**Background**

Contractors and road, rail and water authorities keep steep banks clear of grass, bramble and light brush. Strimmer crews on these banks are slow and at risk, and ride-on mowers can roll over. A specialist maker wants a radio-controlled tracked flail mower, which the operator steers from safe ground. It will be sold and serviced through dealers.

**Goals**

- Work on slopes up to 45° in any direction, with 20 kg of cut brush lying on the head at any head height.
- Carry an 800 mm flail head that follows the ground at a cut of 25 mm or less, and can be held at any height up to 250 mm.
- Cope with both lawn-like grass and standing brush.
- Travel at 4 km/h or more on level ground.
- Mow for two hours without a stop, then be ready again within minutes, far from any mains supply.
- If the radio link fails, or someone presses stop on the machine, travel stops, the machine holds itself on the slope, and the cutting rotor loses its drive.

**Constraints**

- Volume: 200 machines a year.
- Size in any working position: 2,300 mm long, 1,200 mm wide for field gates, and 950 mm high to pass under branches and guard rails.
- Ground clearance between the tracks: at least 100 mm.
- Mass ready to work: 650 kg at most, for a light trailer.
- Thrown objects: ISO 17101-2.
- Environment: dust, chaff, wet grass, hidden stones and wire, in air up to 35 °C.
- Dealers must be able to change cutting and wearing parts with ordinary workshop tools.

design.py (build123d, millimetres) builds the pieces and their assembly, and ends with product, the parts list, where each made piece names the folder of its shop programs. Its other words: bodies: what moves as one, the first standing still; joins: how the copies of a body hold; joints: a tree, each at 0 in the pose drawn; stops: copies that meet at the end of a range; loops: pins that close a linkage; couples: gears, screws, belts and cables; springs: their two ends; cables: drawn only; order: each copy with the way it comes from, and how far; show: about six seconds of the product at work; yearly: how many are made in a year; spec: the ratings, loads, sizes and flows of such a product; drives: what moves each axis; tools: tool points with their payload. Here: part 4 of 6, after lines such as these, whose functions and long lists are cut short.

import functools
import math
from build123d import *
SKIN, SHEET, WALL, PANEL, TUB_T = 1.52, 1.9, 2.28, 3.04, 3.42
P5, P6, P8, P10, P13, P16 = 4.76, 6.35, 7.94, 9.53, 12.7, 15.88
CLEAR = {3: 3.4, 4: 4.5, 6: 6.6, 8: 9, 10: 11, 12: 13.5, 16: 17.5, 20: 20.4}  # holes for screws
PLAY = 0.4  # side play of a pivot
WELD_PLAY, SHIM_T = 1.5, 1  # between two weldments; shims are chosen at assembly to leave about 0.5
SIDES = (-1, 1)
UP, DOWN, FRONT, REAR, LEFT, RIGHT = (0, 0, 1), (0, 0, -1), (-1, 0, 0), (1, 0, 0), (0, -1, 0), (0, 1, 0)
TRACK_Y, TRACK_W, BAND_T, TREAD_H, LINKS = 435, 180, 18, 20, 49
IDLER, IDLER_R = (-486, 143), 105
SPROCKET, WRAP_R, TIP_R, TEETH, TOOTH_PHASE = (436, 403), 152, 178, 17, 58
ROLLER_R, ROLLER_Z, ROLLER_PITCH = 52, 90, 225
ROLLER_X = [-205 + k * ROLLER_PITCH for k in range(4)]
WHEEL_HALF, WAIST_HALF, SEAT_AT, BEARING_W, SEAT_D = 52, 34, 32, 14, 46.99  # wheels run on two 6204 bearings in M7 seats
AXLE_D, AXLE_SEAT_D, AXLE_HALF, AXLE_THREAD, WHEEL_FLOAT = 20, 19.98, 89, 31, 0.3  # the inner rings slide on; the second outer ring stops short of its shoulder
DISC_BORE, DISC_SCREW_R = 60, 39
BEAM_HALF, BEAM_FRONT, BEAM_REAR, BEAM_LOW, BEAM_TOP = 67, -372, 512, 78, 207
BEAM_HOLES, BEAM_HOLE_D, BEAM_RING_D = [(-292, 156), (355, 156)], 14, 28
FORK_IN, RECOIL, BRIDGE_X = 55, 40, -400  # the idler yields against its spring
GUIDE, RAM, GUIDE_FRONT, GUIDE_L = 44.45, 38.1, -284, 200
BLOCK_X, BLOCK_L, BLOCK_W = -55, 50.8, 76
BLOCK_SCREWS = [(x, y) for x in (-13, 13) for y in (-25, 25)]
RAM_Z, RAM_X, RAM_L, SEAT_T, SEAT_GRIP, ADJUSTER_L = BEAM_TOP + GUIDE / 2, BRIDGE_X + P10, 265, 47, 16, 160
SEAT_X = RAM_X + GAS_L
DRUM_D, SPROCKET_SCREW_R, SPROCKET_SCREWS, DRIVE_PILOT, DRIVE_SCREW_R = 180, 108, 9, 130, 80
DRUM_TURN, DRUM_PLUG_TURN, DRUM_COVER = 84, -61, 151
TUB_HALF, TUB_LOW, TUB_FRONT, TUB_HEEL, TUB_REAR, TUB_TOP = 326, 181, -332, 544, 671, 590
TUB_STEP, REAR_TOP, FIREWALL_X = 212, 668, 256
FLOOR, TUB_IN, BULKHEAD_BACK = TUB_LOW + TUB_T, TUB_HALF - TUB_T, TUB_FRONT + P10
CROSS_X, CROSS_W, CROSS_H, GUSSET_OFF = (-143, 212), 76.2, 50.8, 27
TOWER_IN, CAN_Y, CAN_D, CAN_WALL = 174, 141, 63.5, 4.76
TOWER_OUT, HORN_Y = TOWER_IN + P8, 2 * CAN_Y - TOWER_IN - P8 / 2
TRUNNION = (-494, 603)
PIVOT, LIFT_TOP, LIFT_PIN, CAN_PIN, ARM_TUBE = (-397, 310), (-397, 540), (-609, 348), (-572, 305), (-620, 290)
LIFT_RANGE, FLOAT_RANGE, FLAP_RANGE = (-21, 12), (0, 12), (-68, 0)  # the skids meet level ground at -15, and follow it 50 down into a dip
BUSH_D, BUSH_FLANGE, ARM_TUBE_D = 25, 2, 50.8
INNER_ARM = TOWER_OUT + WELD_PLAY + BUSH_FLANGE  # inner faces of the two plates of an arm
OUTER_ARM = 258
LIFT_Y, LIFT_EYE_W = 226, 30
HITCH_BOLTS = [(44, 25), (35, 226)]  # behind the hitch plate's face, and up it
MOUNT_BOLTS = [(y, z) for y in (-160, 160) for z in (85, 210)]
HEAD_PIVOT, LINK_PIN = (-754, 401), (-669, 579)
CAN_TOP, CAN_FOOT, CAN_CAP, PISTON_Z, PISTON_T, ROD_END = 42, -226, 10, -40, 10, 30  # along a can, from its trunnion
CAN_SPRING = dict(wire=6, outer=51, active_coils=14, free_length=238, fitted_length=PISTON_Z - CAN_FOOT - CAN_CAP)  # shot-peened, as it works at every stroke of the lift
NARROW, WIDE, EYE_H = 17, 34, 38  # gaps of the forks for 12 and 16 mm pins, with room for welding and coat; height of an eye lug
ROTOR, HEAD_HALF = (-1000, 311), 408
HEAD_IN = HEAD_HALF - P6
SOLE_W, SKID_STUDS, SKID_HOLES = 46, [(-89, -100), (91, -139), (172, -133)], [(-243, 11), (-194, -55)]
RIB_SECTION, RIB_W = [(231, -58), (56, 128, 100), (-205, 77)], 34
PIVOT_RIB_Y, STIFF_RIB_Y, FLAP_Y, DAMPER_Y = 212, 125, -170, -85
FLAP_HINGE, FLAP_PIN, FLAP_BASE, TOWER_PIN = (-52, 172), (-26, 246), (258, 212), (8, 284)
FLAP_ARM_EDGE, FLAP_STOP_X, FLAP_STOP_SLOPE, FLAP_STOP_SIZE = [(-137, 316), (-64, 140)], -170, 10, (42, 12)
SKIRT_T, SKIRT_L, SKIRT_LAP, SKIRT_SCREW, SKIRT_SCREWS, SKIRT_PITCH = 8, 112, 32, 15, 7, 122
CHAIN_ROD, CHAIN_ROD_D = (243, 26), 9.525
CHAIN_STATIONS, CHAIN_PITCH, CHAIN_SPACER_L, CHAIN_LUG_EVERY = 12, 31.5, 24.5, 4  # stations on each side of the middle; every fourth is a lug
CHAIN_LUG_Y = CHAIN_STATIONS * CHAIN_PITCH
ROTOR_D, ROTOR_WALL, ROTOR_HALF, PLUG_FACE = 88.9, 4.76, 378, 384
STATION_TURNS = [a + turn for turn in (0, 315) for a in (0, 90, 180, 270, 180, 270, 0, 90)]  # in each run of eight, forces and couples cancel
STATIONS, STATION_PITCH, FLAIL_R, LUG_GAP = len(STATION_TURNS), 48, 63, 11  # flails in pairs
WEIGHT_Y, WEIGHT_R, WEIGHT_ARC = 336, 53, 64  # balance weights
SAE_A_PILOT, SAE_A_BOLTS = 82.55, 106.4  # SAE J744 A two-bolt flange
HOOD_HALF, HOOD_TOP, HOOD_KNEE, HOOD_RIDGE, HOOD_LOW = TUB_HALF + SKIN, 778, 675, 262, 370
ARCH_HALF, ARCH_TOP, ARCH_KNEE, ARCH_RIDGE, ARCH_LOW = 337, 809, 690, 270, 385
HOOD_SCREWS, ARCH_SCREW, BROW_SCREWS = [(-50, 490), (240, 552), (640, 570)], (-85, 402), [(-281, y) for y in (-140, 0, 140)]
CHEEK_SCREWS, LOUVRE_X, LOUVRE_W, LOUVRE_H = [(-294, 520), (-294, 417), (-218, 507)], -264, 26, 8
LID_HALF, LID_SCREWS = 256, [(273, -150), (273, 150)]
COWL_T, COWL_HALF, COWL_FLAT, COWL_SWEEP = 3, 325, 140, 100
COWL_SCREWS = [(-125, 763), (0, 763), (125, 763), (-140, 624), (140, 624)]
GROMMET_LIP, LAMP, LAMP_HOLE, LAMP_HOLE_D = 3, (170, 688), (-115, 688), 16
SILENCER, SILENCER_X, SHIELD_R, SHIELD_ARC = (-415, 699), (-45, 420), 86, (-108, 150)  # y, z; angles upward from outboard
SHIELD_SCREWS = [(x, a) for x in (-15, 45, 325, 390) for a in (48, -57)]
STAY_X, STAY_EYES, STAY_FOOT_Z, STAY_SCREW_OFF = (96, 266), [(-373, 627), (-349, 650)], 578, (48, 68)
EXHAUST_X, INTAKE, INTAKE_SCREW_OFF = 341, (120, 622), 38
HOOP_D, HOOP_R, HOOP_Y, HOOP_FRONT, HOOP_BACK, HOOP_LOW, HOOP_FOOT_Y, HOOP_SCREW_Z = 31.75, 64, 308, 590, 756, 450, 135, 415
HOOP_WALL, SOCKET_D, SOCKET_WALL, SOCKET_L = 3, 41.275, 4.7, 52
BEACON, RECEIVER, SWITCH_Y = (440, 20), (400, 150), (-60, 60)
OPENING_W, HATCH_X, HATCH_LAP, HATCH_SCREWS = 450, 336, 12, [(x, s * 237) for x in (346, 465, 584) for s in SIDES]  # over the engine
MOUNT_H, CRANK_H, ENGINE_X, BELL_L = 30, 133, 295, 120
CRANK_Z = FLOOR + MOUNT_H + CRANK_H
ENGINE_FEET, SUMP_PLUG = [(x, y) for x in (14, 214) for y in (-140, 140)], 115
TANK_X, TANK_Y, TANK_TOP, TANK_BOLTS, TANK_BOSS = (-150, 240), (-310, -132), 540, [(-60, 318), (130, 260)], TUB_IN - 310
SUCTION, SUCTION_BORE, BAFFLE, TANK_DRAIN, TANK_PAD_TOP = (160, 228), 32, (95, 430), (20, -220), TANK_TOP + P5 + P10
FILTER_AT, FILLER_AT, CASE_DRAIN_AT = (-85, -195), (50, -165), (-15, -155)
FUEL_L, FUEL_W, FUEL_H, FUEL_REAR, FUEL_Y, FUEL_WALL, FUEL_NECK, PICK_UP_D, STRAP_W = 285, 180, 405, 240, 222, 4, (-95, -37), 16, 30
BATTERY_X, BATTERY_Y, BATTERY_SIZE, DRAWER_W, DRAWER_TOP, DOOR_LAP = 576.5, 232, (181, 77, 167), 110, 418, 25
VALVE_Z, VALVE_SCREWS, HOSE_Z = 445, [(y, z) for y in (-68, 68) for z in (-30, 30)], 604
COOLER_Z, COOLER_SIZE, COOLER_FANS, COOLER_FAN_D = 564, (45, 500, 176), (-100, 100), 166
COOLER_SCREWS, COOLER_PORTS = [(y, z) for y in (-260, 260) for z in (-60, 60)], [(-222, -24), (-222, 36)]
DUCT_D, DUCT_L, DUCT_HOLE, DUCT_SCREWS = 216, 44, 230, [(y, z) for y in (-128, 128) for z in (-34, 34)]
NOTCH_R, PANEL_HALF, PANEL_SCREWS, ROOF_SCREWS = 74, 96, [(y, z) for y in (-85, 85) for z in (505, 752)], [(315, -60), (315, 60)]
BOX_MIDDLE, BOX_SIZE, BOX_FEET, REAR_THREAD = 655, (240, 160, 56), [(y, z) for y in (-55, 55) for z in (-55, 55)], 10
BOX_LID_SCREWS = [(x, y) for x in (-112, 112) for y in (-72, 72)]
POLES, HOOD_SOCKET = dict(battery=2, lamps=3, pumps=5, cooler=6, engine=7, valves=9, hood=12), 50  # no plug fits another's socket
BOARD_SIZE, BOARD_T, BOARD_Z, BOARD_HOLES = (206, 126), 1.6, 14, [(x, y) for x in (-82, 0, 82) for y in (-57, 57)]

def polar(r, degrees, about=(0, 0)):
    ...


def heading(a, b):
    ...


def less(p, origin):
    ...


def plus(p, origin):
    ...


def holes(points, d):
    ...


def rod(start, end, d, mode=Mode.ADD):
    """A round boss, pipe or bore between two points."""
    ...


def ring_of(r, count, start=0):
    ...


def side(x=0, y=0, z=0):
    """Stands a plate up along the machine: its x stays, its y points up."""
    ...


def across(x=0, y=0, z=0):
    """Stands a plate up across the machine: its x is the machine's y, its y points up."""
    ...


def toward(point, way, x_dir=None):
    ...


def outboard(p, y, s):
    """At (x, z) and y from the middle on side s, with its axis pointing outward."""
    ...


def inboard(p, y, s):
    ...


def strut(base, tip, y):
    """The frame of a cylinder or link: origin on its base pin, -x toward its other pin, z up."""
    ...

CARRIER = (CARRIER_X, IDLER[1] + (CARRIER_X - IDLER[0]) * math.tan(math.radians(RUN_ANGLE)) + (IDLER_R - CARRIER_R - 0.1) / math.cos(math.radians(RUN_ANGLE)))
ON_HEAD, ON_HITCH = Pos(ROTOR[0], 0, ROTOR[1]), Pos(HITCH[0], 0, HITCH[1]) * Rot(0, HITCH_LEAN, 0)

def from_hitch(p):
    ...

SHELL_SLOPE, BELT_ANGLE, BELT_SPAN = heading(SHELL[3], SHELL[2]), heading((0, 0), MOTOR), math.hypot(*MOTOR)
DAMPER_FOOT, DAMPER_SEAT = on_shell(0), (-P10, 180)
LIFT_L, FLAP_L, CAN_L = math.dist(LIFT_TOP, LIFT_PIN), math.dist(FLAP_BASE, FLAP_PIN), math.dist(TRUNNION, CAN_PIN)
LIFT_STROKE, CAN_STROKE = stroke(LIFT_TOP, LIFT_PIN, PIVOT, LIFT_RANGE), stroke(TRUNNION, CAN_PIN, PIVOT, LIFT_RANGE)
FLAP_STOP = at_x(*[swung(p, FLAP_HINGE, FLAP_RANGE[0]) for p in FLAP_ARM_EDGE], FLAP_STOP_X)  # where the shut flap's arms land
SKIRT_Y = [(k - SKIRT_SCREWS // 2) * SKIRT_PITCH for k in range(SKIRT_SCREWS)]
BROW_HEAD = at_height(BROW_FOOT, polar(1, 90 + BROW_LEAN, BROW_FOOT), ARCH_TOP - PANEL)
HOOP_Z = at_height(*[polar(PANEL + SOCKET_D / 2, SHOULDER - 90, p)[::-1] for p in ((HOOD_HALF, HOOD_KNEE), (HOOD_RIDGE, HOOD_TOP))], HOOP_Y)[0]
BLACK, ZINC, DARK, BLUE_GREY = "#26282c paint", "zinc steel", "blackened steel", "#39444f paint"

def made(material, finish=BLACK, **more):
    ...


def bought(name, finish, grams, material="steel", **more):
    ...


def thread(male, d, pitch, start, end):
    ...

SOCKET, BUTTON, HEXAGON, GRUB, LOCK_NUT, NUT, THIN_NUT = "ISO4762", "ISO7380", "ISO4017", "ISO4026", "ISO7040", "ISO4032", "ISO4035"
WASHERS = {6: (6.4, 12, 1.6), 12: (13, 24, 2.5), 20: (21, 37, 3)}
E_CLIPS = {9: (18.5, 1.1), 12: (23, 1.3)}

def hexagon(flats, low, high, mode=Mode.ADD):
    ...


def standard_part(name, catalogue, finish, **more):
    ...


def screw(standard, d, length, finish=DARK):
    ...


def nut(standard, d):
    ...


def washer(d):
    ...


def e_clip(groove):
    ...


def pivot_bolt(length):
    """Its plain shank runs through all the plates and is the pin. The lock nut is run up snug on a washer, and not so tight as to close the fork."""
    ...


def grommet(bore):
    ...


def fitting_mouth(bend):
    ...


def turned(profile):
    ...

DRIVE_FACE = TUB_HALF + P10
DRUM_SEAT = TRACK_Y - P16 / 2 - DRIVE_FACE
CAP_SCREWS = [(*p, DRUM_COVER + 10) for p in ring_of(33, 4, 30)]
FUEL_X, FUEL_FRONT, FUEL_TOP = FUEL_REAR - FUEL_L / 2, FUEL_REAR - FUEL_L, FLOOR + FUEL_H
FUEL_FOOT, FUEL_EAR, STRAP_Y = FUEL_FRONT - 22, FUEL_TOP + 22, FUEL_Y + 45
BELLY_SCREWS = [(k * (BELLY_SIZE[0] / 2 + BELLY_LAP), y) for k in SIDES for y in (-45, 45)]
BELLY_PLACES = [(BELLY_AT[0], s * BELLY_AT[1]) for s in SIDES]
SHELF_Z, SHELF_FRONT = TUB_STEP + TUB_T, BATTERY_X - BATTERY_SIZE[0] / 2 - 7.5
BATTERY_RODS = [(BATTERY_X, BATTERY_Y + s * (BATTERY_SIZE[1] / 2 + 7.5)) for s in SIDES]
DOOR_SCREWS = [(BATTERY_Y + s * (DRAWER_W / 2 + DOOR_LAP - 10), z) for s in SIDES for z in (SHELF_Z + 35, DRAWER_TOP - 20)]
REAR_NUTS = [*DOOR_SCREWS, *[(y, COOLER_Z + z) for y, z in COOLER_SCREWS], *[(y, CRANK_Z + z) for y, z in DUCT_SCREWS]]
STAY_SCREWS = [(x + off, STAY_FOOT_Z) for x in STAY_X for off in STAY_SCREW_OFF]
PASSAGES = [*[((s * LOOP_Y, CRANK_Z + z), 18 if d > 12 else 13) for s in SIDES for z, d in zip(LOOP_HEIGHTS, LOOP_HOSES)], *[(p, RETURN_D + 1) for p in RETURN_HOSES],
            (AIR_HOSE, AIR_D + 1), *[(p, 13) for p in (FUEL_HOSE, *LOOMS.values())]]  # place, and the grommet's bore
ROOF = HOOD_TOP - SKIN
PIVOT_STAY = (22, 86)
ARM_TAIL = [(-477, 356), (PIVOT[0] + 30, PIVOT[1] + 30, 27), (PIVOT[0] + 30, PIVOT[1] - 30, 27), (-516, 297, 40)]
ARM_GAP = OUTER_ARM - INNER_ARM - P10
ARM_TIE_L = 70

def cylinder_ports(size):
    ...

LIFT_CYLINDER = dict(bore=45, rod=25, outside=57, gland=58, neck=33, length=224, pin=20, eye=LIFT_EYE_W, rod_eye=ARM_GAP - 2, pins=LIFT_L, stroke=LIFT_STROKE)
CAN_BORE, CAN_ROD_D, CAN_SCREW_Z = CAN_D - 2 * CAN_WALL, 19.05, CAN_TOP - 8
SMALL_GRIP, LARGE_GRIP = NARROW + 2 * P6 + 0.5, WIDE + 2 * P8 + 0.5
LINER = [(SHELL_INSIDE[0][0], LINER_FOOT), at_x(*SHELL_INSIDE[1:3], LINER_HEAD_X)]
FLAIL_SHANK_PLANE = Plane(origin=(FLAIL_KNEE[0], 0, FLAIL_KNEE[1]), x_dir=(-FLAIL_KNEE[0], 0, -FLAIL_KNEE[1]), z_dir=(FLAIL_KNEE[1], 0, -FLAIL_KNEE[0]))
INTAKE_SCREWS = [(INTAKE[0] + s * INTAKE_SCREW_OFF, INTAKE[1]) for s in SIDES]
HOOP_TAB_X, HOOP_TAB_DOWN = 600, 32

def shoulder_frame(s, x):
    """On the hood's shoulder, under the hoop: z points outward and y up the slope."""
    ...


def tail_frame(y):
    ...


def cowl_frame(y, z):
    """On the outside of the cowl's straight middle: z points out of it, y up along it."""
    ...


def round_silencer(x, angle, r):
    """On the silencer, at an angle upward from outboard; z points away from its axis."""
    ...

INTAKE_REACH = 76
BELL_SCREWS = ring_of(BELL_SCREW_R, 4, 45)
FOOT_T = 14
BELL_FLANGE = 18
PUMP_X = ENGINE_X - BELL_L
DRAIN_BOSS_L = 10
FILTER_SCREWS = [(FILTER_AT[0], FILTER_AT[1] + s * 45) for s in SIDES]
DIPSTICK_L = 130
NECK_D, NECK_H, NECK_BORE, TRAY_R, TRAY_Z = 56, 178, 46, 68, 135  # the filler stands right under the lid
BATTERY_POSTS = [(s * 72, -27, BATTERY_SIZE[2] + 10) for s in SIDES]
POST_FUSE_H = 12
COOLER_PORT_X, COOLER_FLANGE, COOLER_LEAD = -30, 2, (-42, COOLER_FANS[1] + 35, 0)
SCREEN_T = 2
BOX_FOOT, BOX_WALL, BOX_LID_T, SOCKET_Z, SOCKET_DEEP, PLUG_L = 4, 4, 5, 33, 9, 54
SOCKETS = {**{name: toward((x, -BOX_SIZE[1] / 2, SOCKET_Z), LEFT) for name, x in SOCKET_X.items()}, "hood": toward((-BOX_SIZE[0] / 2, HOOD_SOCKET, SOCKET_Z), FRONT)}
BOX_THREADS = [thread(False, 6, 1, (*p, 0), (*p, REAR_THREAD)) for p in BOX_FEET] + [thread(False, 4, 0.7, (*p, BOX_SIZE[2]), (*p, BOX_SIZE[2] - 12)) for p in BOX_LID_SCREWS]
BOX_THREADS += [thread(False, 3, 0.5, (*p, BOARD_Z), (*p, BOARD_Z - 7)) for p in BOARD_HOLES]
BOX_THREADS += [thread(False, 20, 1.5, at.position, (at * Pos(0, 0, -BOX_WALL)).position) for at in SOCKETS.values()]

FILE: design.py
@bought("die-cast enclosure 240 x 160 x 56, IP66, tapped for seven sockets", "#8b8f94 paint", 850, "aluminium", threads=BOX_THREADS)
def make_control_box():
    length, width, high = BOX_SIZE
    with BuildPart() as part:
        with BuildSketch(Plane.XY.offset(BOX_FOOT)):
            RectangleRounded(length, width, 8)
        extrude(amount=high - BOX_FOOT)
        with BuildSketch(Plane.XY.offset(BOX_FOOT + BOX_WALL)):
            RectangleRounded(length - 2 * BOX_WALL, width - 2 * BOX_WALL, 5)
            holes(BOX_LID_SCREWS, 13)
        extrude(amount=high, mode=Mode.SUBTRACT)
        for p in BOX_FEET:
            rod((*p, 0), (*p, REAR_THREAD + 1.5), 14)
        for p in BOARD_HOLES:
            rod((*p, BOX_FOOT + 1), (*p, BOARD_Z), 7)
        for hole in BOX_THREADS:
            rod(hole["from"], hole["to"], hole["d"], Mode.SUBTRACT)
    return part.part


@bought("gasketed lid for the 240 x 160 enclosure", "#8b8f94 paint", 370, "aluminium")
def make_box_lid():
    with BuildPart() as part:
        with BuildSketch():
            RectangleRounded(*BOX_SIZE[:2], 8)
            holes(BOX_LID_SCREWS, CLEAR[4])
        extrude(amount=BOX_LID_T)
    return part.part


def box_socket(poles):
    return standard_part(f"Socket of {poles} poles", f"keyed circular panel socket M20, IP67, {poles} poles of {30 if poles == 2 else 10} A, with tails", "black plastic", material="PA6", grams=18,
                         threads=[thread(True, 20, 1.5, (0, 0, 0), (0, 0, -SOCKET_DEEP)), thread(True, 18, 1, (0, 0, 5), (0, 0, 14))])


def loom_plug(poles):
    return standard_part(f"Plug of {poles} poles", f"keyed circular cable plug with a screw ring, IP67, {poles} poles of {30 if poles == 2 else 10} A", "black plastic", material="PA6", grams=25,
                         threads=[thread(False, 18, 1, (0, 0, 5), (0, 0, 14))])


@functools.cache
def make_box_socket():
    with BuildPart() as part:
        rod((0, 0, -SOCKET_DEEP), (0, 0, 0), 20)
        hexagon(24, 0, 4)
        rod((0, 0, 4), (0, 0, 14), 18)
    return part.part


@functools.cache
def make_loom_plug():
    return turned([(0, 14), (9, 14), (9, 5), (11, 5), (11, 22, -1), (9.5, 22), (9.5, 42), (6.5, PLUG_L), (0, PLUG_L)])


@made("FR4", "green")
def make_controller_board():
    with BuildPart() as part:
        with BuildSketch():
            RectangleRounded(*BOARD_SIZE, 3)
            holes(BOARD_HOLES, 3.2)
        extrude(amount=BOARD_T)
    return part.part


# ================================================================ where each copy sits, and the order of assembly
PLACES, BODIES, JOINS, JOINTS, LOOPS, STOPS, COUPLES, SPRINGS = {}, {"chassis": []}, [], [], [], [], [], []
HAND = {-1: "left", 1: "right"}


def numbers(vector):
    return [round(v, 4) for v in vector]


def route(way, travel, then):
    return {"path": [numbers(Vector(way) * travel), *then]} if then else {"from": list(way), "travel": travel}


class Bench:
    """A group that is built aside. Places and ways are in its frame; a copy with no way comes along its own axis."""

    def __init__(self, name, body="chassis", frame=Location()):
        self.name, self.body, self.frame, self.steps = name, body, frame, []

    def enter(self, name, place, body):
        PLACES.setdefault(name, []).append(self.frame * place)
        copy = f"{name}-{len(PLACES[name])}"
        BODIES.setdefault(body or self.body, []).append(copy)
        return copy

    def way(self, way):
        return numbers((Location((0, 0, 0), self.frame.orientation) * Pos(*way)).position.normalized())

    def put(self, name, places, way=None, travel=80, body=None, then=(), **more):
        """The moves in `then` lead on from the end of the travel to the outside."""
        several, steps, copies = isinstance(places, list), {}, []
        for place in places if several else [places]:
            copies.append(self.enter(name, place, body))
            steps.setdefault(tuple(self.way(way or place.z_axis.direction)), []).append(copies[-1])
        for start, names in steps.items():
            self.steps.append({"put": names, **(more or route(start, travel, then))})
        return copies if several else copies[0]

    def put_unit(self, parts, way, travel):
        """The parts of one bought unit, each as (name, place, body)."""
        copies = [self.enter(*part) for part in parts]
        self.steps.append({"put": copies, "from": self.way(way), "travel": travel})
        return copies

    def fasten(self, name, places, body=None, then=()):
        """Screws and nuts come along their axes."""
        return self.put(name, places, travel=int(name.rpartition("x")[2]) + 2 if name[-1].isdigit() and "x" in name[-5:] else 30, body=body, then=then)

    def take(self, group, way, travel, then=()):
        self.steps += [{"group": group.name, "steps": group.steps}, {"put": [f"@{group.name}"], **route(self.way(way), travel, then)}]


def join(kind, copies, *others):
    JOINS.extend([copy, other, kind] for copy in (copies if isinstance(copies, list) else [copies]) for other in others)


def spot(p, y=0):
    return [p[0], y, p[1]]


def hinge(name, on, at, moves=None, **more):
    JOINTS.append({"name": name, "type": "hinge", "on": on, "moves": moves or name, "at": numbers(at), "axis": RIGHT, **more})


def telescope(name, on, pushes, base, tip, y, travel):
    """A strut that swings on its base pin, slides, and is pinned to the body that it pushes."""
    hinge(f"{name} swing", on, spot(base, y), name)
    JOINTS.append({"name": f"{name} stroke", "type": "slide", "on": name, "moves": f"{name} rod", "at": spot(base, y), "axis": numbers(spot(polar(1, heading(base, tip)))), "range": numbers(travel)})
    LOOPS.append({"between": [f"{name} rod", pushes], "at": spot(tip, y), "axis": RIGHT})


def spring(copy, fixed, moving, sizes):
    place = PLACES[copy.rpartition("-")[0]][int(copy.rpartition("-")[2]) - 1]
    SPRINGS.append({"copy": copy, "from": [fixed, numbers(place.position)], "to": [moving, numbers((place * Pos(0, 0, sizes["fitted_length"])).position)]})


def pinned(bench, p, y, large, s=-1, body=None, then=()):
    """A clevis pin through a fork whose middle is at y, with its head on side s, and its clip."""
    grip, groove = (LARGE_GRIP, 12) if large else (SMALL_GRIP, 9)
    at = outboard(p, s * y + (grip - 0.5) / 2, s)
    pin = bench.put("Large pin" if large else "Small pin", at, travel=grip + 8, body=body, then=then)
    join("snap", bench.put(e_clip(groove), at * Pos(0, 0, -grip - 0.1 - E_CLIPS[groove][1]) * Rot(0, 0, 90 * s), UP, 22, body), pin)
    return pin


def hang_rubber(bench, name, lip, t):
    """A rubber strip inside a sheet's edge, clamped by a tapped bar."""
    bench.put(name, lip * Pos(0, 0, -t - SKIRT_T), lip.y_axis.direction, 60)
    bench.put("Skirt bar", lip * Pos(0, -SKIRT_SCREW, -t - SKIRT_T - P5), lip.y_axis.direction, 170)
    bench.fasten(screw(BUTTON, 6, 16), [lip * Pos(y, -SKIRT_SCREW) for y in SKIRT_Y])


def pivot_nut(at, body=None, then=()):
    mower.put(washer(20), at, travel=35, body=body, then=then)
    mower.put(nut(LOCK_NUT, 20), at * Pos(0, 0, WASHERS[20][2]), travel=33, body=body, then=then)


mower = Bench("mower")  # screws that have no lock nut go in with medium thread locker
FLIP = Rot(180, 0, 0)

# ---------------------------------------------------------------- the welded chassis; all welds are MAG fillets
frame = Bench("welded chassis")
tub = frame.put("Tub", Location(), UP)
cross_tubes = frame.put("Cross tube", [side(x, TRACK_Y - BEAM_HALF, TUB_LOW - CROSS_H / 2) for x in CROSS_X], DOWN)
join("weld", cross_tubes, tub)
join("weld", frame.put("Weld nut", toward((FUEL_FOOT, STRAP_Y, TUB_LOW), DOWN)), tub)
rear_wall = frame.put("Rear wall", Location(), REAR, 200)
join("weld", rear_wall, tub)
join("weld", frame.put("Weld nut", [toward((TUB_REAR - TUB_T, s * HOOP_FOOT_Y, HOOP_SCREW_Z), FRONT, RIGHT) for s in SIDES]), rear_wall)
bulkhead = frame.put("Bulkhead", across(TUB_FRONT), FRONT)
join("weld", bulkhead, tub)
join("weld", frame.put("Floor chock", [*[side(FUEL_X, FUEL_Y + s * ((FUEL_W + P5) / 2 + PLAY), FLOOR) for s in SIDES], across(FUEL_REAR + P5 / 2 + PLAY, FUEL_Y, FLOOR)], UP, 420), tub)
firewall = frame.put("Firewall", across(FIREWALL_X), UP, 420)
join("weld", firewall, tub)
join("weld", frame.put("Weld nut", across(FIREWALL_X + WALL, STRAP_Y, FUEL_EAR), travel=15), firewall)
join("press", frame.put("Clinch nut", [across(FIREWALL_X + WALL, *p) for p in PANEL_SCREWS], travel=15), firewall)
join("press", frame.put("Clinch nut", [toward((TUB_REAR - TUB_T, *p), FRONT) for p in REAR_NUTS], travel=15), rear_wall)
BELLY_NUTS = [plus(p, middle) for middle in BELLY_PLACES for p in BELLY_SCREWS]
join("press", frame.put("Clinch nut", [*[Pos(*p, FLOOR) for p in BELLY_NUTS], *[inboard(p, TUB_IN, -1) for p in STAY_SCREWS]], travel=15), tub)
BEAMS = {}
LUG_Y, TOP_LUG_Y = OUTER_ARM + P10 + BUSH_FLANGE + WELD_PLAY, LIFT_Y + LIFT_EYE_W / 2 + PLAY
for s in SIDES:
    beam = BEAMS[s] = frame.put("Track beam", Pos(0, s * TRACK_Y, 0), (0, s, 0))
    join("weld", cross_tubes, beam)
    join("weld", frame.put("Beam ring", [outboard(p, TRACK_Y + BEAM_HALF, s) for p in BEAM_HOLES], travel=15), beam)
    join("weld", frame.put("Gusset", [toward((x + k * GUSSET_OFF, 0, 0), (s, 0, 0), (0, s, 0)) for x in CROSS_X for k in SIDES], UP, 160), tub, beam)
    join("weld", frame.put("Drive pad", side(SPROCKET[0], s * (TUB_HALF + P10 / 2), SPROCKET[1]), (0, s, 0), 30), tub)
    join("weld", frame.put("Ram guide", across(GUIDE_FRONT, s * TRACK_Y, RAM_Z), UP), beam)
    join("weld", frame.put("Carrier bracket", [side(0, s * TRACK_Y + k * (FORK_IN + P6 / 2)) for k in SIDES], UP), beam)
    join("weld", frame.put("Cowl bracket", Pos(0, s * COWL_SCREWS[-1][0], 0), FRONT), bulkhead)
    join("weld", frame.put("Can horn", side(0, s * HORN_Y), FRONT), bulkhead)
    join("weld", frame.put("Tower plate", side(0, s * (TOWER_IN + P8 / 2)), FRONT), bulkhead)
    join("weld", frame.put("Pivot lug", [side(p[0], s * (y + P10 / 2), p[1]) for p, y in ((PIVOT, LUG_Y), (LIFT_TOP, TOP_LUG_Y))], FRONT), bulkhead)
    join("weld", frame.put("Pivot stay", across(TUB_FRONT - P16, s * (LUG_Y + P10 + PIVOT_STAY[0] / 2), PIVOT[1]), FRONT, 120), bulkhead)
    join("press", frame.put("Clinch nut", [inboard(p, TUB_IN, s) for p in (*HOOD_SCREWS, *CHEEK_SCREWS)], travel=15), tub)
mower.take(frame, UP, 900)


# ---------------------------------------------------------------- undercarriage
def wheel(name, piece, centre, y, wall, carrier):
    """A wheel on its axle, with the nuts run on; it drops into open slots. The inner rings slide on, and the nuts clamp them through the collars."""
    bench = Bench(name, carrier, Pos(centre[0], y, centre[1]))
    hub = bench.put(piece, side(), UP, body=name)
    for s in SIDES:
        if s > 0:
            bench.put("Wheel axle", side(), RIGHT, 150)
        bearing = bench.put_unit([("Wheel bearing inner", outboard((0, 0), SEAT_AT, s), None), ("Wheel bearing outer", outboard((0, 0), SEAT_AT, s), name)], (0, s, 0), 65)
        join("press", bearing[1], hub)
    if piece == "Idler hub":
        hub = bench.put("Idler disc", [outboard((0, 0), WAIST_HALF, s) for s in SIDES], body=name)[0]
        bench.fasten(screw(BUTTON, 8, 25), [outboard(p, WAIST_HALF + P13, s) for s in SIDES for p in ring_of(DISC_SCREW_R, 4, 45)], name)
    bench.put("Long collar" if wall == BEAM_HALF else "Short collar", [outboard((0, 0), SEAT_AT + BEARING_W, s) for s in SIDES], travel=50)
    bench.put(washer(AXLE_D), [outboard((0, 0), wall, s) for s in SIDES], travel=35)
    bench.put("Axle nut", [outboard((0, 0), wall + WASHERS[AXLE_D][2], s) for s in SIDES], travel=36)
    hinge(name, carrier, spot(centre, y))
    return bench, hub


RIDERS, SPROCKETS, DRIVES = {}, {}, []
for s in SIDES:
    hand, y = HAND[s], s * TRACK_Y
    fork = Bench(f"{hand} fork", f"{hand} fork", Pos(0, y, 0))
    bridge = fork.put("Fork bridge", across(BRIDGE_X, 0, RAM_Z), UP)
    ram = fork.put("Fork ram", across(RAM_X, 0, RAM_Z), REAR)
    fork_plates = fork.put("Fork plate", [side(0, k * (FORK_IN + P6 / 2)) for k in SIDES], DOWN, 170)
    join("weld", [ram, *fork_plates, fork.put("Ram cover", across(RAM_X, 0, RAM_Z), UP)], bridge)
    mower.put("Tension block", Pos(BLOCK_X, y, RAM_Z), UP)
    mower.fasten(screw(BUTTON, 10, 65), [Pos(BLOCK_X + dx, y + dy, BEAM_TOP + GUIDE) for dx, dy in BLOCK_SCREWS])
    mower.fasten(nut(LOCK_NUT, 10), [toward((BLOCK_X + dx, y + dy, BEAM_TOP - P5), DOWN) for dx, dy in BLOCK_SCREWS])
    adjuster = Bench(f"{hand} adjuster")
    adjuster.put(screw(HEXAGON, 16, ADJUSTER_L, ZINC), across(SEAT_X + SEAT_T - SEAT_GRIP + ADJUSTER_L, y, RAM_Z))
    adjuster.put(nut(THIN_NUT, 16), across(BLOCK_X + BLOCK_L / 2, y, RAM_Z), FRONT, 150)
    mower.take(adjuster, REAR, 140)
    mower.put("Spring seat", across(SEAT_X, y, RAM_Z), FRONT, 300)
    mower.put_unit([("Recoil spring", across(RAM_X, y, RAM_Z), None), ("Recoil piston", across(RAM_X, y, RAM_Z), fork.body)], FRONT, 300)
    mower.take(fork, FRONT, 300)
    mower.fasten(screw(SOCKET, 6, 16), toward((BRIDGE_X, y, RAM_Z), FRONT), fork.body)
    JOINTS.append({"name": f"{hand} recoil", "type": "slide", "on": "chassis", "moves": fork.body, "at": [RAM_X, y, RAM_Z], "axis": REAR, "range": [0, RECOIL]})
    STOPS.append({"joint": f"{hand} recoil", "at": RECOIL, "between": [fork_plates[0], BEAMS[s]]})
    RIDERS[s] = {}
    for name, piece, centre, wall, carrier, way in [(f"{hand} idler", "Idler hub", IDLER, FORK_IN + P6, fork.body, FRONT), (f"{hand} carrier", "Carrier roller", CARRIER, FORK_IN + P6, "chassis", UP),
                                                    *[(f"{hand} roller {k + 1}", "Roller", (x, ROLLER_Z), BEAM_HALF, "chassis", DOWN) for k, x in enumerate(ROLLER_X)]]:
        bench, RIDERS[s][name] = wheel(name, piece, centre, y, wall, carrier)
        mower.take(bench, way, 90)
    body, face = f"{hand} sprocket", outboard(SPROCKET, DRIVE_FACE, s)
    drum = face * Rot(0, 0, -s * DRUM_TURN)
    unit = mower.put_unit([("Drive case", face, None), ("Drive drum", drum, body), ("Drum ring", drum, body)], (0, s, 0), 130)
    mower.fasten(screw(SOCKET, 12, 30), [inboard(plus(p, SPROCKET), TUB_IN, s) for p in ring_of(DRIVE_SCREW_R, 6)], then=[(0, -s * 105, 0), (0, 0, 400)])
    mower.fasten("Oil plug", [drum * Pos(*p, DRUM_COVER) for p in ring_of(60, 2, DRUM_PLUG_TURN)], body)
    mower.fasten(screw(SOCKET, 4, 8, ZINC), [drum * Pos(*p) for p in CAP_SCREWS], body)
    SPROCKETS[s] = mower.put("Sprocket", side(SPROCKET[0], y, SPROCKET[1]), (0, s, 0), 100, body)
    mower.fasten(screw(SOCKET, 12, 30), [drum * Pos(*p, DRUM_SEAT + P16) for p in ring_of(SPROCKET_SCREW_R, SPROCKET_SCREWS)], body)
    hinge(body, "chassis", spot(SPROCKET, y))
    DRIVES.append({"joint": body, "by": unit[:2], "rated": 450, "peak": 700, "speed": 470, "brake": True})  # 300 cc at 160 bar; a slope of 45 degrees asks 370

# ---------------------------------------------------------------- power pack, tanks and electrics
ON_COOLER, ON_BOX, ON_DUCT = Pos(TUB_REAR, 0, COOLER_Z), toward((FIREWALL_X - WALL, 0, BOX_MIDDLE), FRONT, LEFT), across(TUB_REAR, 0, CRANK_Z)
ON_ENGINE, ON_PUMPS, ON_VALVES = Pos(ENGINE_X, 0, CRANK_Z), Pos(PUMP_X, 0, CRANK_Z), Pos(BULKHEAD_BACK, 0, VALVE_Z)
for place, bore in PASSAGES:
    join("snap", mower.put(grommet(bore), across(FIREWALL_X + WALL, *place), travel=15), firewall)
tank = Bench("oil tank")
tank_body = tank.put("Oil tank", Location(), UP)
join("weld", tank.put("Tank spigot", toward((SUCTION[0], TANK_Y[1], SUCTION[1]), RIGHT)), tank_body)
join("weld", [tank.put("Drain boss", toward((*TANK_DRAIN, FLOOR), DOWN)), tank.put("Tank baffle", across(BAFFLE[0]), LEFT, 200)], tank_body)
tank_wall = tank.put("Tank wall", side(TANK_X[0], TANK_Y[0] + SHEET / 2, FLOOR + SHEET), LEFT)
join("weld", [tank_body, *tank.put("Tank boss", [toward((x, TANK_Y[0], z), LEFT) for x, z in TANK_BOLTS])], tank_wall)
tank_ends = tank.put("Tank end", [across(x + s * SHEET / 2) for x, s in zip(TANK_X, SIDES)], UP, 380)
join("weld", tank_ends, tank_body, tank_wall)
tank_top = tank.put("Tank top", Pos(0, 0, TANK_TOP))
join("weld", tank_top, tank_body, tank_wall, *tank_ends, tank.put("Tank pad", Pos(0, 0, TANK_TOP + P5)))

tank.fasten("Drain elbow", Pos(*CASE_DRAIN_AT, TANK_PAD_TOP))
tank.put("Return filter", Pos(*FILTER_AT, TANK_PAD_TOP), UP, 170)
tank.fasten(screw(SOCKET, 8, 16), [Pos(*p, TANK_PAD_TOP + 8) for p in FILTER_SCREWS])
tank.put("Filler cap", Pos(*FILLER_AT, TANK_PAD_TOP), UP, DIPSTICK_L + 10)
mower.take(tank, RIGHT, 8, [(0, 0, 620)])
mower.fasten(screw(HEXAGON, 10, 14, ZINC), [outboard(p, TUB_HALF, -1) for p in TANK_BOLTS])
mower.fasten("Oil plug", toward((*TANK_DRAIN, FLOOR - DRAIN_BOSS_L), DOWN))
ON_FUEL = Pos(FUEL_X, FUEL_Y, FLOOR)
ON_NECK = ON_FUEL * Pos(*FUEL_NECK, FUEL_H)
fuel = Bench("fuel tank")
fuel_tank = fuel.put("Fuel tank", ON_FUEL, UP)
join("weld", fuel.put("Filler neck", ON_NECK), fuel_tank)
fuel.fasten("Fuel cap", ON_NECK * Pos(0, 0, NECK_H))
join("snap", fuel.put("Fuel pick up", ON_FUEL * Pos(0, 0, FUEL_H), travel=FUEL_H), fuel_tank)
mower.take(fuel, UP, 620)
mower.put("Fuel strap", Pos(0, STRAP_Y, 0), UP, 6, then=[(-12, 6, 30), (0, 0, 600)])
mower.fasten(screw(HEXAGON, 8, 12, ZINC), [Pos(FUEL_FOOT, STRAP_Y, FLOOR + SHEET), toward((FIREWALL_X - SHEET, STRAP_Y, FUEL_EAR), FRONT)])
mower.put("Engine mount", [Pos(ENGINE_X + x, y, FLOOR) for x, y in ENGINE_FEET], UP, 40)
mower.fasten(nut(LOCK_NUT, 10), [toward((ENGINE_X + x, y, TUB_LOW), DOWN) for x, y in ENGINE_FEET])
pack = Bench("power pack")
engine = pack.put_unit([("Engine", ON_ENGINE, None), ("Crankshaft", ON_ENGINE, "crank")], UP, 100)
pack.put("Coupling", ON_ENGINE, FRONT, 40, "crank")
on_bell = ON_ENGINE * toward((0, 0, 0), FRONT, RIGHT)
pack.put("Bell housing", on_bell, travel=120)
pack.fasten(screw(SOCKET, 10, 35), [on_bell * Pos(*p, BELL_FLANGE) for p in BELL_SCREWS])
pack.put_unit([("Pump stack", ON_PUMPS, None), ("Pump shaft", ON_PUMPS, "crank")], FRONT, 50)
pack.fasten(screw(HEXAGON, 10, 35, ZINC), [on_bell * Pos(s * SAE_A_BOLTS / 2, 0, BELL_L + 14) for s in SIDES])
mower.take(pack, UP, 620)
for x, y in ENGINE_FEET:
    mower.fasten(screw(HEXAGON, 10, 25, ZINC), Pos(ENGINE_X + x, y, FLOOR + MOUNT_H + FOOT_T), then=[(0, math.copysign(90, y), 0), (0, 0, 600)])
JOINTS.append({"name": "crank", "type": "hinge", "on": "chassis", "moves": "crank", "at": [ENGINE_X, 0, CRANK_Z], "axis": REAR})
DRIVES.append({"joint": "crank", "by": engine, "rated": 48, "peak": 54, "speed": 21600})
controls = Bench("control box", frame=ON_BOX)
controls.put("Control box", Location())
controls.put("Controller board", Pos(0, 0, BOARD_Z), travel=60)
controls.fasten(screw(SOCKET, 3, 6), [Pos(*p, BOARD_Z + BOARD_T) for p in BOARD_HOLES])
for name, at in SOCKETS.items():
    controls.fasten(box_socket(POLES[name]), at)
controls.put("Box lid", Pos(0, 0, BOX_SIZE[2]))
controls.fasten(screw(SOCKET, 4, 12), [Pos(*p, BOX_SIZE[2] + BOX_LID_T) for p in BOX_LID_SCREWS])
panel = Bench("firewall panel")
panel_sheet = panel.put("Firewall panel", Location(), UP)
join("press", panel.put("Clinch nut", [toward((*p, ROOF - WALL), DOWN) for p in ROOF_SCREWS], travel=15), panel_sheet)
panel.take(controls, FRONT, 60)
panel.fasten(screw(BUTTON, 6, 10), [across(FIREWALL_X, y, BOX_MIDDLE + z) for y, z in BOX_FEET])
mower.take(panel, UP, 450)
ROUND_THE_BOX = [(-70, 0, 0), (0, 0, 400)]
mower.fasten(screw(BUTTON, 6, 10), [toward((FIREWALL_X - WALL, *p), FRONT) for p in PANEL_SCREWS], then=ROUND_THE_BOX)
for name, at in SOCKETS.items():
    mower.put(loom_plug(POLES[name]), ON_BOX * at, travel=15, then=ROUND_THE_BOX)
mower.put("Valve block", ON_VALVES, UP, 340)
mower.fasten(screw(HEXAGON, 8, 25, ZINC), [toward((TUB_FRONT, y, VALVE_Z + z), FRONT) for y, z in VALVE_SCREWS])
mower.put("Oil cooler", ON_COOLER, REAR, 60)
mower.fasten(screw(BUTTON, 6, 12), [ON_COOLER * across(COOLER_FLANGE, *p) for p in COOLER_SCREWS])
duct = Bench("fan duct", frame=ON_DUCT)
flange = duct.put("Duct flange", Location())
ring = duct.put("Fan duct", FLIP, travel=20)
join("weld", ring, flange)
join("glue", duct.put("Duct seal", FLIP * Pos(0, 0, DUCT_L), travel=20), ring)
mower.take(duct, REAR, 60)
mower.put("Fan screen", ON_DUCT * Pos(0, 0, SHEET), travel=20)
mower.fasten(screw(BUTTON, 6, 12), [ON_DUCT * Pos(*p, SHEET + SCREEN_T) for p in DUCT_SCREWS])
ON_BATTERY, BATTERY_TOP = Pos(BATTERY_X, BATTERY_Y, SHELF_Z + TUB_T), SHELF_Z + TUB_T + BATTERY_SIZE[2]
drawer = Bench("battery drawer")
shelf = drawer.put("Battery shelf", Location(), UP)
join("weld", drawer.put("Weld nut", [Pos(*p, SHELF_Z + TUB_T) for p in BATTERY_RODS]), shelf)
drawer.put("Battery", ON_BATTERY, UP, 220)
drawer.put("Battery bar", ON_BATTERY * Pos(0, 0, BATTERY_SIZE[2]) * Rot(0, 0, 90), UP, 60)
drawer.fasten(screw("ROD", 8, 185, ZINC), [Pos(*p, SHELF_Z + 1 + 185) for p in BATTERY_RODS])
drawer.fasten(nut(LOCK_NUT, 8), [Pos(*p, BATTERY_TOP + P5) for p in BATTERY_RODS])
drawer.put("Post fuse", ON_BATTERY * Pos(*BATTERY_POSTS[0]), travel=40)
drawer.fasten(screw(SOCKET, 6, 20, ZINC), ON_BATTERY * Pos(*BATTERY_POSTS[0]) * Pos(0, 0, POST_FUSE_H))
drawer.fasten(screw(SOCKET, 6, 8, ZINC), ON_BATTERY * Pos(*BATTERY_POSTS[1]))
mower.take(drawer, REAR, 250)
mower.fasten(screw(BUTTON, 6, 12), [across(TUB_REAR + TUB_T, *p) for p in DOOR_SCREWS])
mower.put("Belly cover", [toward((*p, TUB_LOW), DOWN, REAR) for p in BELLY_PLACES])
mower.fasten(screw(BUTTON, 6, 12), [toward((*p, TUB_LOW - TUB_T), DOWN) for p in BELLY_NUTS])
join("snap", mower.put("Cable grommet", across(BULKHEAD_BACK, *LAMP_HOLE), travel=15), bulkhead)
mower.fasten("Lamp", [toward((TUB_FRONT, s * LAMP[0], LAMP[1]), FRONT) for s in SIDES])

# ---------------------------------------------------------------- lift frame and cylinders
arms = Bench("lift frame", "lift frame")
arm_tube = arms.put("Arm tube", side(ARM_TUBE[0], INNER_ARM, ARM_TUBE[1]), UP)
plates = []
for s in SIDES:
    join("weld", arms.put("Can lug", [side(ARM_TUBE[0], s * CAN_Y + k * (NARROW + P6) / 2, ARM_TUBE[1]) * Rot(0, 0, heading(ARM_TUBE, CAN_PIN)) for k in SIDES], REAR), arm_tube)
    inner = arms.put("Inner arm", side(PIVOT[0], s * (INNER_ARM + P10 / 2), PIVOT[1]), (0, s, 0))
    outer = arms.put("Outer arm", side(PIVOT[0], s * (OUTER_ARM + P10 / 2), PIVOT[1]), (0, s, 0))
    join("weld", inner, arm_tube)
    for (a, b), k in ((ARM_TAIL[:2], 1), (ARM_TAIL[:1:-1], -1)):
        x, z = polar(-k * (P6 / 2 + 1), heading(a, b) + 90, polar(ARM_TIE_L / 2 + 8, heading(a, b), a))
        join("weld", arms.put("Arm tie", Pos(x, s * (OUTER_ARM - ARM_GAP / 2), z) * Rot(0, -heading(a, b), 0), (0, 0, k)), inner, outer)
    plates += [(inner, inboard(PIVOT, INNER_ARM, s)), (outer, outboard(PIVOT, OUTER_ARM + P10, s))]
for plate, at in plates:
    join("press", arms.put("Pivot bush", at, travel=20), plate)
mower.take(arms, FRONT, 200)
hinge("lift", "chassis", spot(PIVOT), "lift frame", range=LIFT_RANGE)
LIFT_FITTINGS = {}
for s in SIDES:
    mower.put("Pivot shim", [outboard(PIVOT, TOWER_OUT, s), inboard(PIVOT, LUG_Y, s)], DOWN, 70)
    mower.fasten(pivot_bolt(140), outboard(PIVOT, LUG_Y + P10, s))
    pivot_nut(inboard(PIVOT, TOWER_IN, s), then=[(0, 0, -300)])
    name, at = f"{HAND[s]} lift cylinder", strut(LIFT_TOP, LIFT_PIN, s * LIFT_Y)
    cylinder = Bench(name, name, at)
    unit = cylinder.put_unit([("Lift barrel", Location(), None), ("Lift rod", Location(), f"{name} rod")], UP, 100)
    base_port, rod_port = cylinder_ports(LIFT_CYLINDER)
    cylinder.fasten("Elbow fitting", base_port * Rot(0, 0, 180 + s * 20))
    cylinder.fasten("Bent fitting", rod_port * Rot(0, 0, -s * 20))
    LIFT_FITTINGS[s] = [PLACES["Elbow fitting"][-1] * fitting_mouth(90), PLACES["Bent fitting"][-1] * fitting_mouth(45)]
    mower.take(cylinder, at.z_axis.direction, 200)
    mower.put("Eye spacer", outboard(LIFT_TOP, TOWER_OUT, s), UP, 90)
    mower.fasten(pivot_bolt(110), outboard(LIFT_TOP, TOP_LUG_Y + P10, s))
    pivot_nut(inboard(LIFT_TOP, TOWER_IN, s))
    mower.fasten(pivot_bolt(115), inboard(LIFT_PIN, INNER_ARM, s), "lift frame")
    pivot_nut(outboard(LIFT_PIN, OUTER_ARM + P10, s), "lift frame")
    telescope(name, "chassis", "lift frame", LIFT_TOP, LIFT_PIN, s * LIFT_Y, LIFT_STROKE)
    if s < 0:  # both cylinders pull, 1100 mm2 each at 85 bar on an arm of 142 or more; one is named, and the brake is their pilot check valve
        DRIVES.append({"joint": "lift", "by": unit, "rated": 2000, "peak": 2600, "speed": 9, "brake": True})

# ---------------------------------------------------------------- hood
for s, name in zip(SIDES, ("Left cheek", "Right cheek")):
    mower.put(name, toward((0, s * TUB_HALF, 0), (0, s, 0), (-s, 0, 0)))
    mower.fasten(screw(BUTTON, 6, 10), [outboard(p, HOOD_HALF, s) for p in CHEEK_SCREWS[:2]])
    mower.fasten(screw(BUTTON, 6, 10, ZINC), outboard(CHEEK_SCREWS[2], HOOD_HALF, s))
top = Bench("hood")
hood = top.put("Hood", Location(), UP)
join("weld", top.put("Vent screen", [side(0, s * (TUB_HALF - SKIN / 2)) for s in SIDES], DOWN, 300), hood)  # spot welds
join("weld", top.put("Tail panel", Location(), REAR), hood)
brow = top.put("Brow", Location(), FRONT)
join("weld", brow, hood)
rail = top.put("Cowl rail", cowl_frame(*COWL_SCREWS[1]) * Pos(0, 0, -COWL_T - GROMMET_LIP), FRONT)
join("weld", rail, brow)
UNDER_COWL = [cowl_frame(*p) * Pos(0, 0, -COWL_T - GROMMET_LIP - PANEL) * FLIP for p in COWL_SCREWS]
join("press", top.put("Clinch nut", UNDER_COWL[:3], travel=6, then=[(-80, 0, -80)]), rail)
join("press", top.put("Clinch nut", [Pos(*p, BROW_HEAD[1] - PANEL) * FLIP for p in BROW_SCREWS], travel=6, then=[(80, 0, 0)]), brow)
join("press", top.put("Clinch nut", [*[Pos(*p, HOOD_TOP - SKIN) * FLIP for p in LID_SCREWS + HATCH_SCREWS], *[inboard(p, TUB_HALF, 1) for p in INTAKE_SCREWS],
                                     *[shoulder_frame(s, HOOP_TAB_X) * Pos(0, -HOOP_TAB_DOWN, -SKIN) * FLIP for s in SIDES]], travel=15), hood)
join("weld", top.put("Arch spacer", [outboard(ARCH_SCREW, HOOD_HALF, s) for s in SIDES], travel=20), hood)
for name, y in zip(("Stop button", "Key switch"), SWITCH_Y):
    top.put(name, tail_frame(y), travel=45)
    top.put("Panel nut", tail_frame(y) * Pos(0, 0, -SKIN) * FLIP, travel=42)
top.put("Arch", Location(), UP, 440)
top.fasten(screw(BUTTON, 6, 8), [outboard(ARCH_SCREW, ARCH_HALF, s) for s in SIDES])
top.fasten(screw(BUTTON, 6, 10), [Pos(*p, ARCH_TOP) for p in BROW_SCREWS])
mower.take(top, UP, 420)
mower.fasten(screw(BUTTON, 6, 10), [*[outboard(p, HOOD_HALF, s) for s in SIDES for p in HOOD_SCREWS], *[Pos(*p, HOOD_TOP) for p in ROOF_SCREWS]])
hatch = Bench("hatch")
hatch.put("Hatch", Location(), UP)
for name, p in (("Beacon", BEACON), ("Receiver", RECEIVER)):
    hatch.put(name, Pos(*p, HOOD_TOP + SHEET), travel=20)
    hatch.put(nut(THIN_NUT, 16), Pos(*p, HOOD_TOP) * FLIP, travel=20)
mower.take(hatch, (1, 0, 1), 60)
mower.fasten(screw(BUTTON, 6, 8), [Pos(*p, HOOD_TOP + SHEET) for p in HATCH_SCREWS])
face = Bench("cowl")
cowl = face.put("Cowl", Location(), UP)
for name in ("Left lens", "Right lens", "Grille"):
    join("glue", face.put(name, Location(), FRONT), cowl)
join("snap", face.put("Cowl grommet", [cowl_frame(*p) for p in COWL_SCREWS[:3]], travel=15), cowl)
for p in COWL_SCREWS[3:]:
    join("snap", face.put("Well nut", cowl_frame(*p), -cowl_frame(*p).z_axis.direction, 15), cowl)
mower.take(face, (-0.34, 0, 0.94), 500)
mower.fasten(screw(BUTTON, 6, 16), [cowl_frame(*p) * Pos(0, 0, 2) for p in COWL_SCREWS[:3]] + UNDER_COWL[3:])
lid = Bench("lid")
join("weld", lid.put("Lid side", [side(0, s * (LID_HALF - 2 - PANEL / 2)) for s in SIDES], DOWN), *[lid.put("Lid", Location(), UP)])
mower.take(lid, REAR, 20, [(0, 0, 60)])
mower.fasten("Thumb screw", [Pos(*p, HOOD_TOP + SKIN) for p in LID_SCREWS])
mower.put("Pre cleaner", Pos(INTAKE[0], HOOD_HALF + INTAKE_REACH, INTAKE[1]), RIGHT)
mower.fasten(screw(BUTTON, 6, 12), [outboard(p, HOOD_HALF + 5, 1) for p in INTAKE_SCREWS])
ON_SILENCER = Pos(0, *SILENCER)
shield = Bench("heat shield", frame=ON_SILENCER)
join("weld", shield.put("Heat shield", Location(), UP), *[shield.put("Shield front", across(SILENCER_X[0] + 2), FRONT)])
exhaust = Bench("exhaust")
silencer = exhaust.put("Silencer", ON_SILENCER, UP)
join("clamp", exhaust.put("Exhaust clamp", ON_SILENCER * toward((EXHAUST_X, 168, 0), RIGHT, REAR), travel=30), silencer)
exhaust.put("Silencer stay", [Pos(x, -HOOD_HALF, 0) for x in STAY_X], (-1, 0, -1), 40)
exhaust.fasten(screw(BUTTON, 6, 16), [toward((x, *eye), FRONT) for x in STAY_X for eye in STAY_EYES])
exhaust.take(shield, FRONT, 520)
exhaust.put("Shield back", ON_SILENCER * across(SILENCER_X[1] - 4))
exhaust.fasten(screw(BUTTON, 8, 12), ON_SILENCER * across(SILENCER_X[1] - 4 + SKIN))
exhaust.fasten(screw(BUTTON, 6, 10, ZINC), [ON_SILENCER * round_silencer(x, a, SHIELD_R) for x, a in SHIELD_SCREWS])
mower.take(exhaust, LEFT, 130)
mower.fasten(screw(BUTTON, 6, 16), [outboard(p, HOOD_HALF + P5, -1) for p in STAY_SCREWS])
guard = Bench("hoop")
hoop = guard.put("Hoop", Location(), UP)
for s in SIDES:
    socket = guard.put("Hoop socket", across(HOOP_FRONT - SOCKET_L / 2, s * HOOP_Y, HOOP_Z), FRONT)
    join("weld", socket, hoop)
    join("weld", guard.put("Hoop tab", shoulder_frame(s, HOOP_TAB_X), DOWN), socket)
    join("weld", guard.put("Hoop foot", across(TUB_REAR, s * HOOP_FOOT_Y, HOOP_SCREW_Z), FRONT), hoop)
mower.take(guard, REAR, 130)
mower.fasten(screw(BUTTON, 6, 10), [shoulder_frame(s, HOOP_TAB_X) * Pos(0, -HOOP_TAB_DOWN, PANEL) for s in SIDES])
mower.fasten(screw(BUTTON, 8, 20), [across(TUB_REAR + P6, s * HOOP_FOOT_Y, HOOP_SCREW_Z) for s in SIDES])

# ---------------------------------------------------------------- spring cans and hitch
for s in SIDES:
    name = f"{HAND[s]} can"
    at = Pos(TRUNNION[0], s * CAN_Y, TRUNNION[1]) * Rot(0, 270 - heading(TRUNNION, CAN_PIN) - 360, 0)
    can, puller = Bench(name, name, at), f"{name} rod"
    tube = can.put("Can tube", Location())
    join("weld", can.put("Can foot", Pos(0, 0, CAN_FOOT), DOWN), tube)
    can.put("Can rod", Pos(0, 0, ROD_END - CAN_L), DOWN, 200, puller)
    can.put("Rod end", Pos(0, 0, -CAN_L), DOWN, 30, puller)
    spring(can.put("Can spring", Pos(0, 0, CAN_FOOT + CAN_CAP), UP, 250), name, puller, CAN_SPRING)
    can.put("Can piston", Pos(0, 0, PISTON_Z), UP, 100, puller)
    can.fasten(screw(SOCKET, 12, 30), Pos(0, 0, PISTON_Z + PISTON_T), puller)
    can.put("Can cap", Pos(0, 0, CAN_TOP), travel=30)
    can.fasten(screw(BUTTON, 6, 12), [toward((k * CAN_D / 2, 0, CAN_SCREW_Z), (k, 0, 0)) for k in SIDES])
    can.fasten(screw(GRUB, 10, 55, ZINC), Pos(0, 0, PISTON_Z + PISTON_T + 12 - CAN_STROKE[0] + 2 + 55))
    can.put(nut(NUT, 10), Pos(0, 0, CAN_TOP + 5), travel=40)
    mower.take(can, at.z_axis.direction, 420)
    mower.fasten("Trunnion screw", [outboard(TRUNNION, TOWER_OUT, s), inboard(TRUNNION, HORN_Y - P8 / 2, s)])
    pinned(mower, CAN_PIN, s * CAN_Y, False, -s, "lift frame")
    telescope(name, "chassis", "lift frame", TRUNNION, CAN_PIN, s * CAN_Y, CAN_STROKE)
hitch = Bench("hitch", "lift frame", ON_HITCH)
hitch_plate = hitch.put("Hitch plate", Location(), UP)
CHEEK_Y = OUTER_ARM - WELD_PLAY
join("weld", hitch.put("Hitch cheek", [side(0, s * (CHEEK_Y - P8 / 2)) for s in SIDES], REAR), hitch_plate)
mount = Bench("head mount", "lift frame", ON_HITCH)
mount_plate = mount.put("Mount plate", across(-P10), UP)
MOUNT_IN, MOUNT_OUT = PIVOT_RIB_Y - P10 / 2 - WELD_PLAY - P10, PIVOT_RIB_Y + P10 / 2 + BUSH_FLANGE + WELD_PLAY + P10  # outer faces of a fork
join("weld", mount.put("Mount lug", [side(0, s * y) for s in SIDES for y in (MOUNT_IN + P10 / 2, MOUNT_OUT - P10 / 2)], FRONT), mount_plate)
join("weld", mount.put("Link post", [side(0, s * (WIDE + P8) / 2) for s in SIDES], FRONT), mount_plate)
join("weld", mount.put("Eye lug", [side(DAMPER_SEAT[0], DAMPER_Y + s * (NARROW + P6) / 2, DAMPER_SEAT[1]) * Rot(0, 0, 90) for s in SIDES], FRONT), mount_plate)
hitch.take(mount, FRONT, 100)
hitch.fasten(screw(HEXAGON, 12, 35), [toward((-P10, *p), FRONT) for p in MOUNT_BOLTS])
hitch.fasten(nut(LOCK_NUT, 12), [across(P6, *p) for p in MOUNT_BOLTS])
mower.take(hitch, hitch.way(FRONT), 120)
for s in SIDES:
    mower.put("Hitch shim", [outboard(from_hitch(p), CHEEK_Y, s) for p in HITCH_BOLTS], REAR, 60, "lift frame")
    mower.fasten(screw(HEXAGON, 16, 45), [outboard(from_hitch(p), OUTER_ARM + P10, s) for p in HITCH_BOLTS], "lift frame")
    for p, way_out in zip(HITCH_BOLTS, ([(0, 0, -280)], [(0, -s * 25, 0), (40, 0, 0), (0, -s * 180, 0), (20, 0, 0), (0, 0, 400)])):
        mower.fasten(nut(LOCK_NUT, 16), inboard(from_hitch(p), CHEEK_Y - P8, s), "lift frame", way_out)

# ---------------------------------------------------------------- flail head
head = Bench("head", "head", ON_HEAD)
shell = head.put("Shell", Location(), UP)
liner_way = heading(*LINER)
liner = head.put("Liner", toward(spot(LINER[0]), spot(polar(1, liner_way + 90)), spot(polar(1, liner_way))))
join("weld", liner, shell)
side_plates = [head.put(name, side(0, s * (HEAD_IN + P6 / 2)), (0, s, 0)) for s, name in zip(SIDES, ("Left side plate", "Right side plate"))]
join("weld", side_plates, shell, liner)
join("weld", head.put("Guard rib", Pos(0, -HEAD_HALF - RIB_W / 2, 0), LEFT), side_plates[0])
flap_stops = [head.put("Flap stop", Pos(*spot(FLAP_STOP, s * (HEAD_IN - FLAP_STOP_SIZE[1] / 2))) * Rot(0, -FLAP_STOP_SLOPE, 0), UP) for s in SIDES]
for s, plate, stop in zip(SIDES, side_plates, flap_stops):
    join("weld", stop, plate)
    join("weld", head.put("Hinge pad", side(FLAP_HINGE[0], s * (HEAD_HALF + P6 / 2), FLAP_HINGE[1]), (0, s, 0)), plate)
    join("weld", head.put("Wrap ring", side(0, s * (HEAD_IN - P10 / 2)), DOWN, 260), plate)
    join("weld", head.put("Weld stud", [outboard(p, HEAD_HALF, s) for p in SKID_STUDS], travel=30), plate)
for name, places in (("Link tower", [side(0, s * (WIDE + P8) / 2) for s in SIDES]),
                     ("Eye lug", [side(DAMPER_FOOT[0], DAMPER_Y + s * (NARROW + P6) / 2, DAMPER_FOOT[1]) * Rot(0, 0, SHELL_SLOPE) for s in SIDES]),
                     ("Cylinder post", [side(0, FLAP_Y + s * (WIDE + P8) / 2) for s in SIDES]), ("Stiffening rib", [side(0, s * STIFF_RIB_Y) for s in SIDES])):
    join("weld", head.put(name, places, UP, 160), shell)
pivot_ribs = head.put("Pivot rib", [side(0, s * PIVOT_RIB_Y) for s in SIDES], (1, 0, 1), 160)
join("weld", pivot_ribs, shell)
join("weld", head.put("Chain lug", [side(CHAIN_ROD[0], k * CHAIN_PITCH, CHAIN_ROD[1]) for k in range(-CHAIN_STATIONS, CHAIN_STATIONS + 1, CHAIN_LUG_EVERY)], REAR), shell)
for s, rib in zip(SIDES, pivot_ribs):
    join("press", head.put("Pivot bush", outboard(less(HEAD_PIVOT, ROTOR), PIVOT_RIB_Y + P10 / 2, s), travel=20), rib)
head.put("Chain spacer", [outboard(CHAIN_ROD, (k + 0.5) * CHAIN_PITCH - CHAIN_SPACER_L / 2, s) for s in SIDES for k in range(CHAIN_STATIONS)], REAR)
for s in SIDES:
    for k in [k for k in range(CHAIN_STATIONS) if k % CHAIN_LUG_EVERY]:
        name, at = f"{HAND[s]} chain {k}", Pos(*spot(CHAIN_ROD, s * k * CHAIN_PITCH))
        head.put("Chain", at, REAR, body=name)
        hinge(name, "head", (ON_HEAD * at).position, slack=True, holds_by="load")  # they hang, and swing as stones strike them
head.put("Chain rod", outboard(CHAIN_ROD, 0, -1), travel=820)
head.put(washer(6), [outboard(CHAIN_ROD, CHAIN_LUG_Y + P6 / 2, s) for s in SIDES], travel=10)
head.fasten(screw(SOCKET, 6, 12), [outboard(CHAIN_ROD, CHAIN_LUG_Y + P6 / 2 + WASHERS[6][2], s) for s in SIDES])

rotor = Bench("rotor", "rotor", ON_HEAD)
rotor_tube = rotor.put("Rotor tube", side(0, ROTOR_HALF), UP)
join("weld", rotor.put("Rotor plug", [outboard((0, 0), PLUG_FACE, s) for s in SIDES], travel=40), rotor_tube)
stations = [Pos(0, (k - (STATIONS - 1) / 2) * STATION_PITCH, 0) * Rot(0, turn, 0) for k, turn in enumerate(STATION_TURNS)]
for at in stations:
    join("weld", rotor.put("Flail lug", [at * side(0, s * (LUG_GAP + P6) / 2) for s in SIDES], at.x_axis.direction, 50), rotor_tube)

for at in [Pos(0, s * WEIGHT_Y, 0) * Rot(0, turn, 0) for s in SIDES for turn in (0, 180)]:
    join("weld", rotor.put("Balance weight", at * side(), at.x_axis.direction, 50), rotor_tube)
for k, at in enumerate(stations):
    pair, pivot = Bench(f"flail pair {k + 1}", "rotor", ON_HEAD * at), (FLAIL_R, 0)
    pair.put("Flail bush", outboard(pivot, -LUG_GAP / 2, 1))
    for s in SIDES:
        name = f"flail {k + 1} {HAND[s]}"
        pair.put("Flail", inboard(pivot, P5 + 0.2, s) * FLAIL_SHANK_PLANE.location.inverse(), (0, s, 0), 40, name)
        hinge(name, "rotor", (pair.frame * Pos(FLAIL_R, s * P5 / 2, 0)).position, slack=True, holds_by="load")
    rotor.take(pair, at.x_axis.direction, 50)
    tip = 1 if 0 < k < STATIONS / 2 or k == STATIONS - 1 else -1  # the outermost two bolts come out inward, as the wrap rings are in their way
    rotor.fasten(screw(HEXAGON, 10, 40, ZINC), at * outboard(pivot, LUG_GAP / 2 + P6, -tip))
    rotor.fasten(nut(LOCK_NUT, 10), at * outboard(pivot, LUG_GAP / 2 + P6, tip))
head.take(rotor, DOWN, 330)
hinge("rotor", "head", spot(ROTOR))
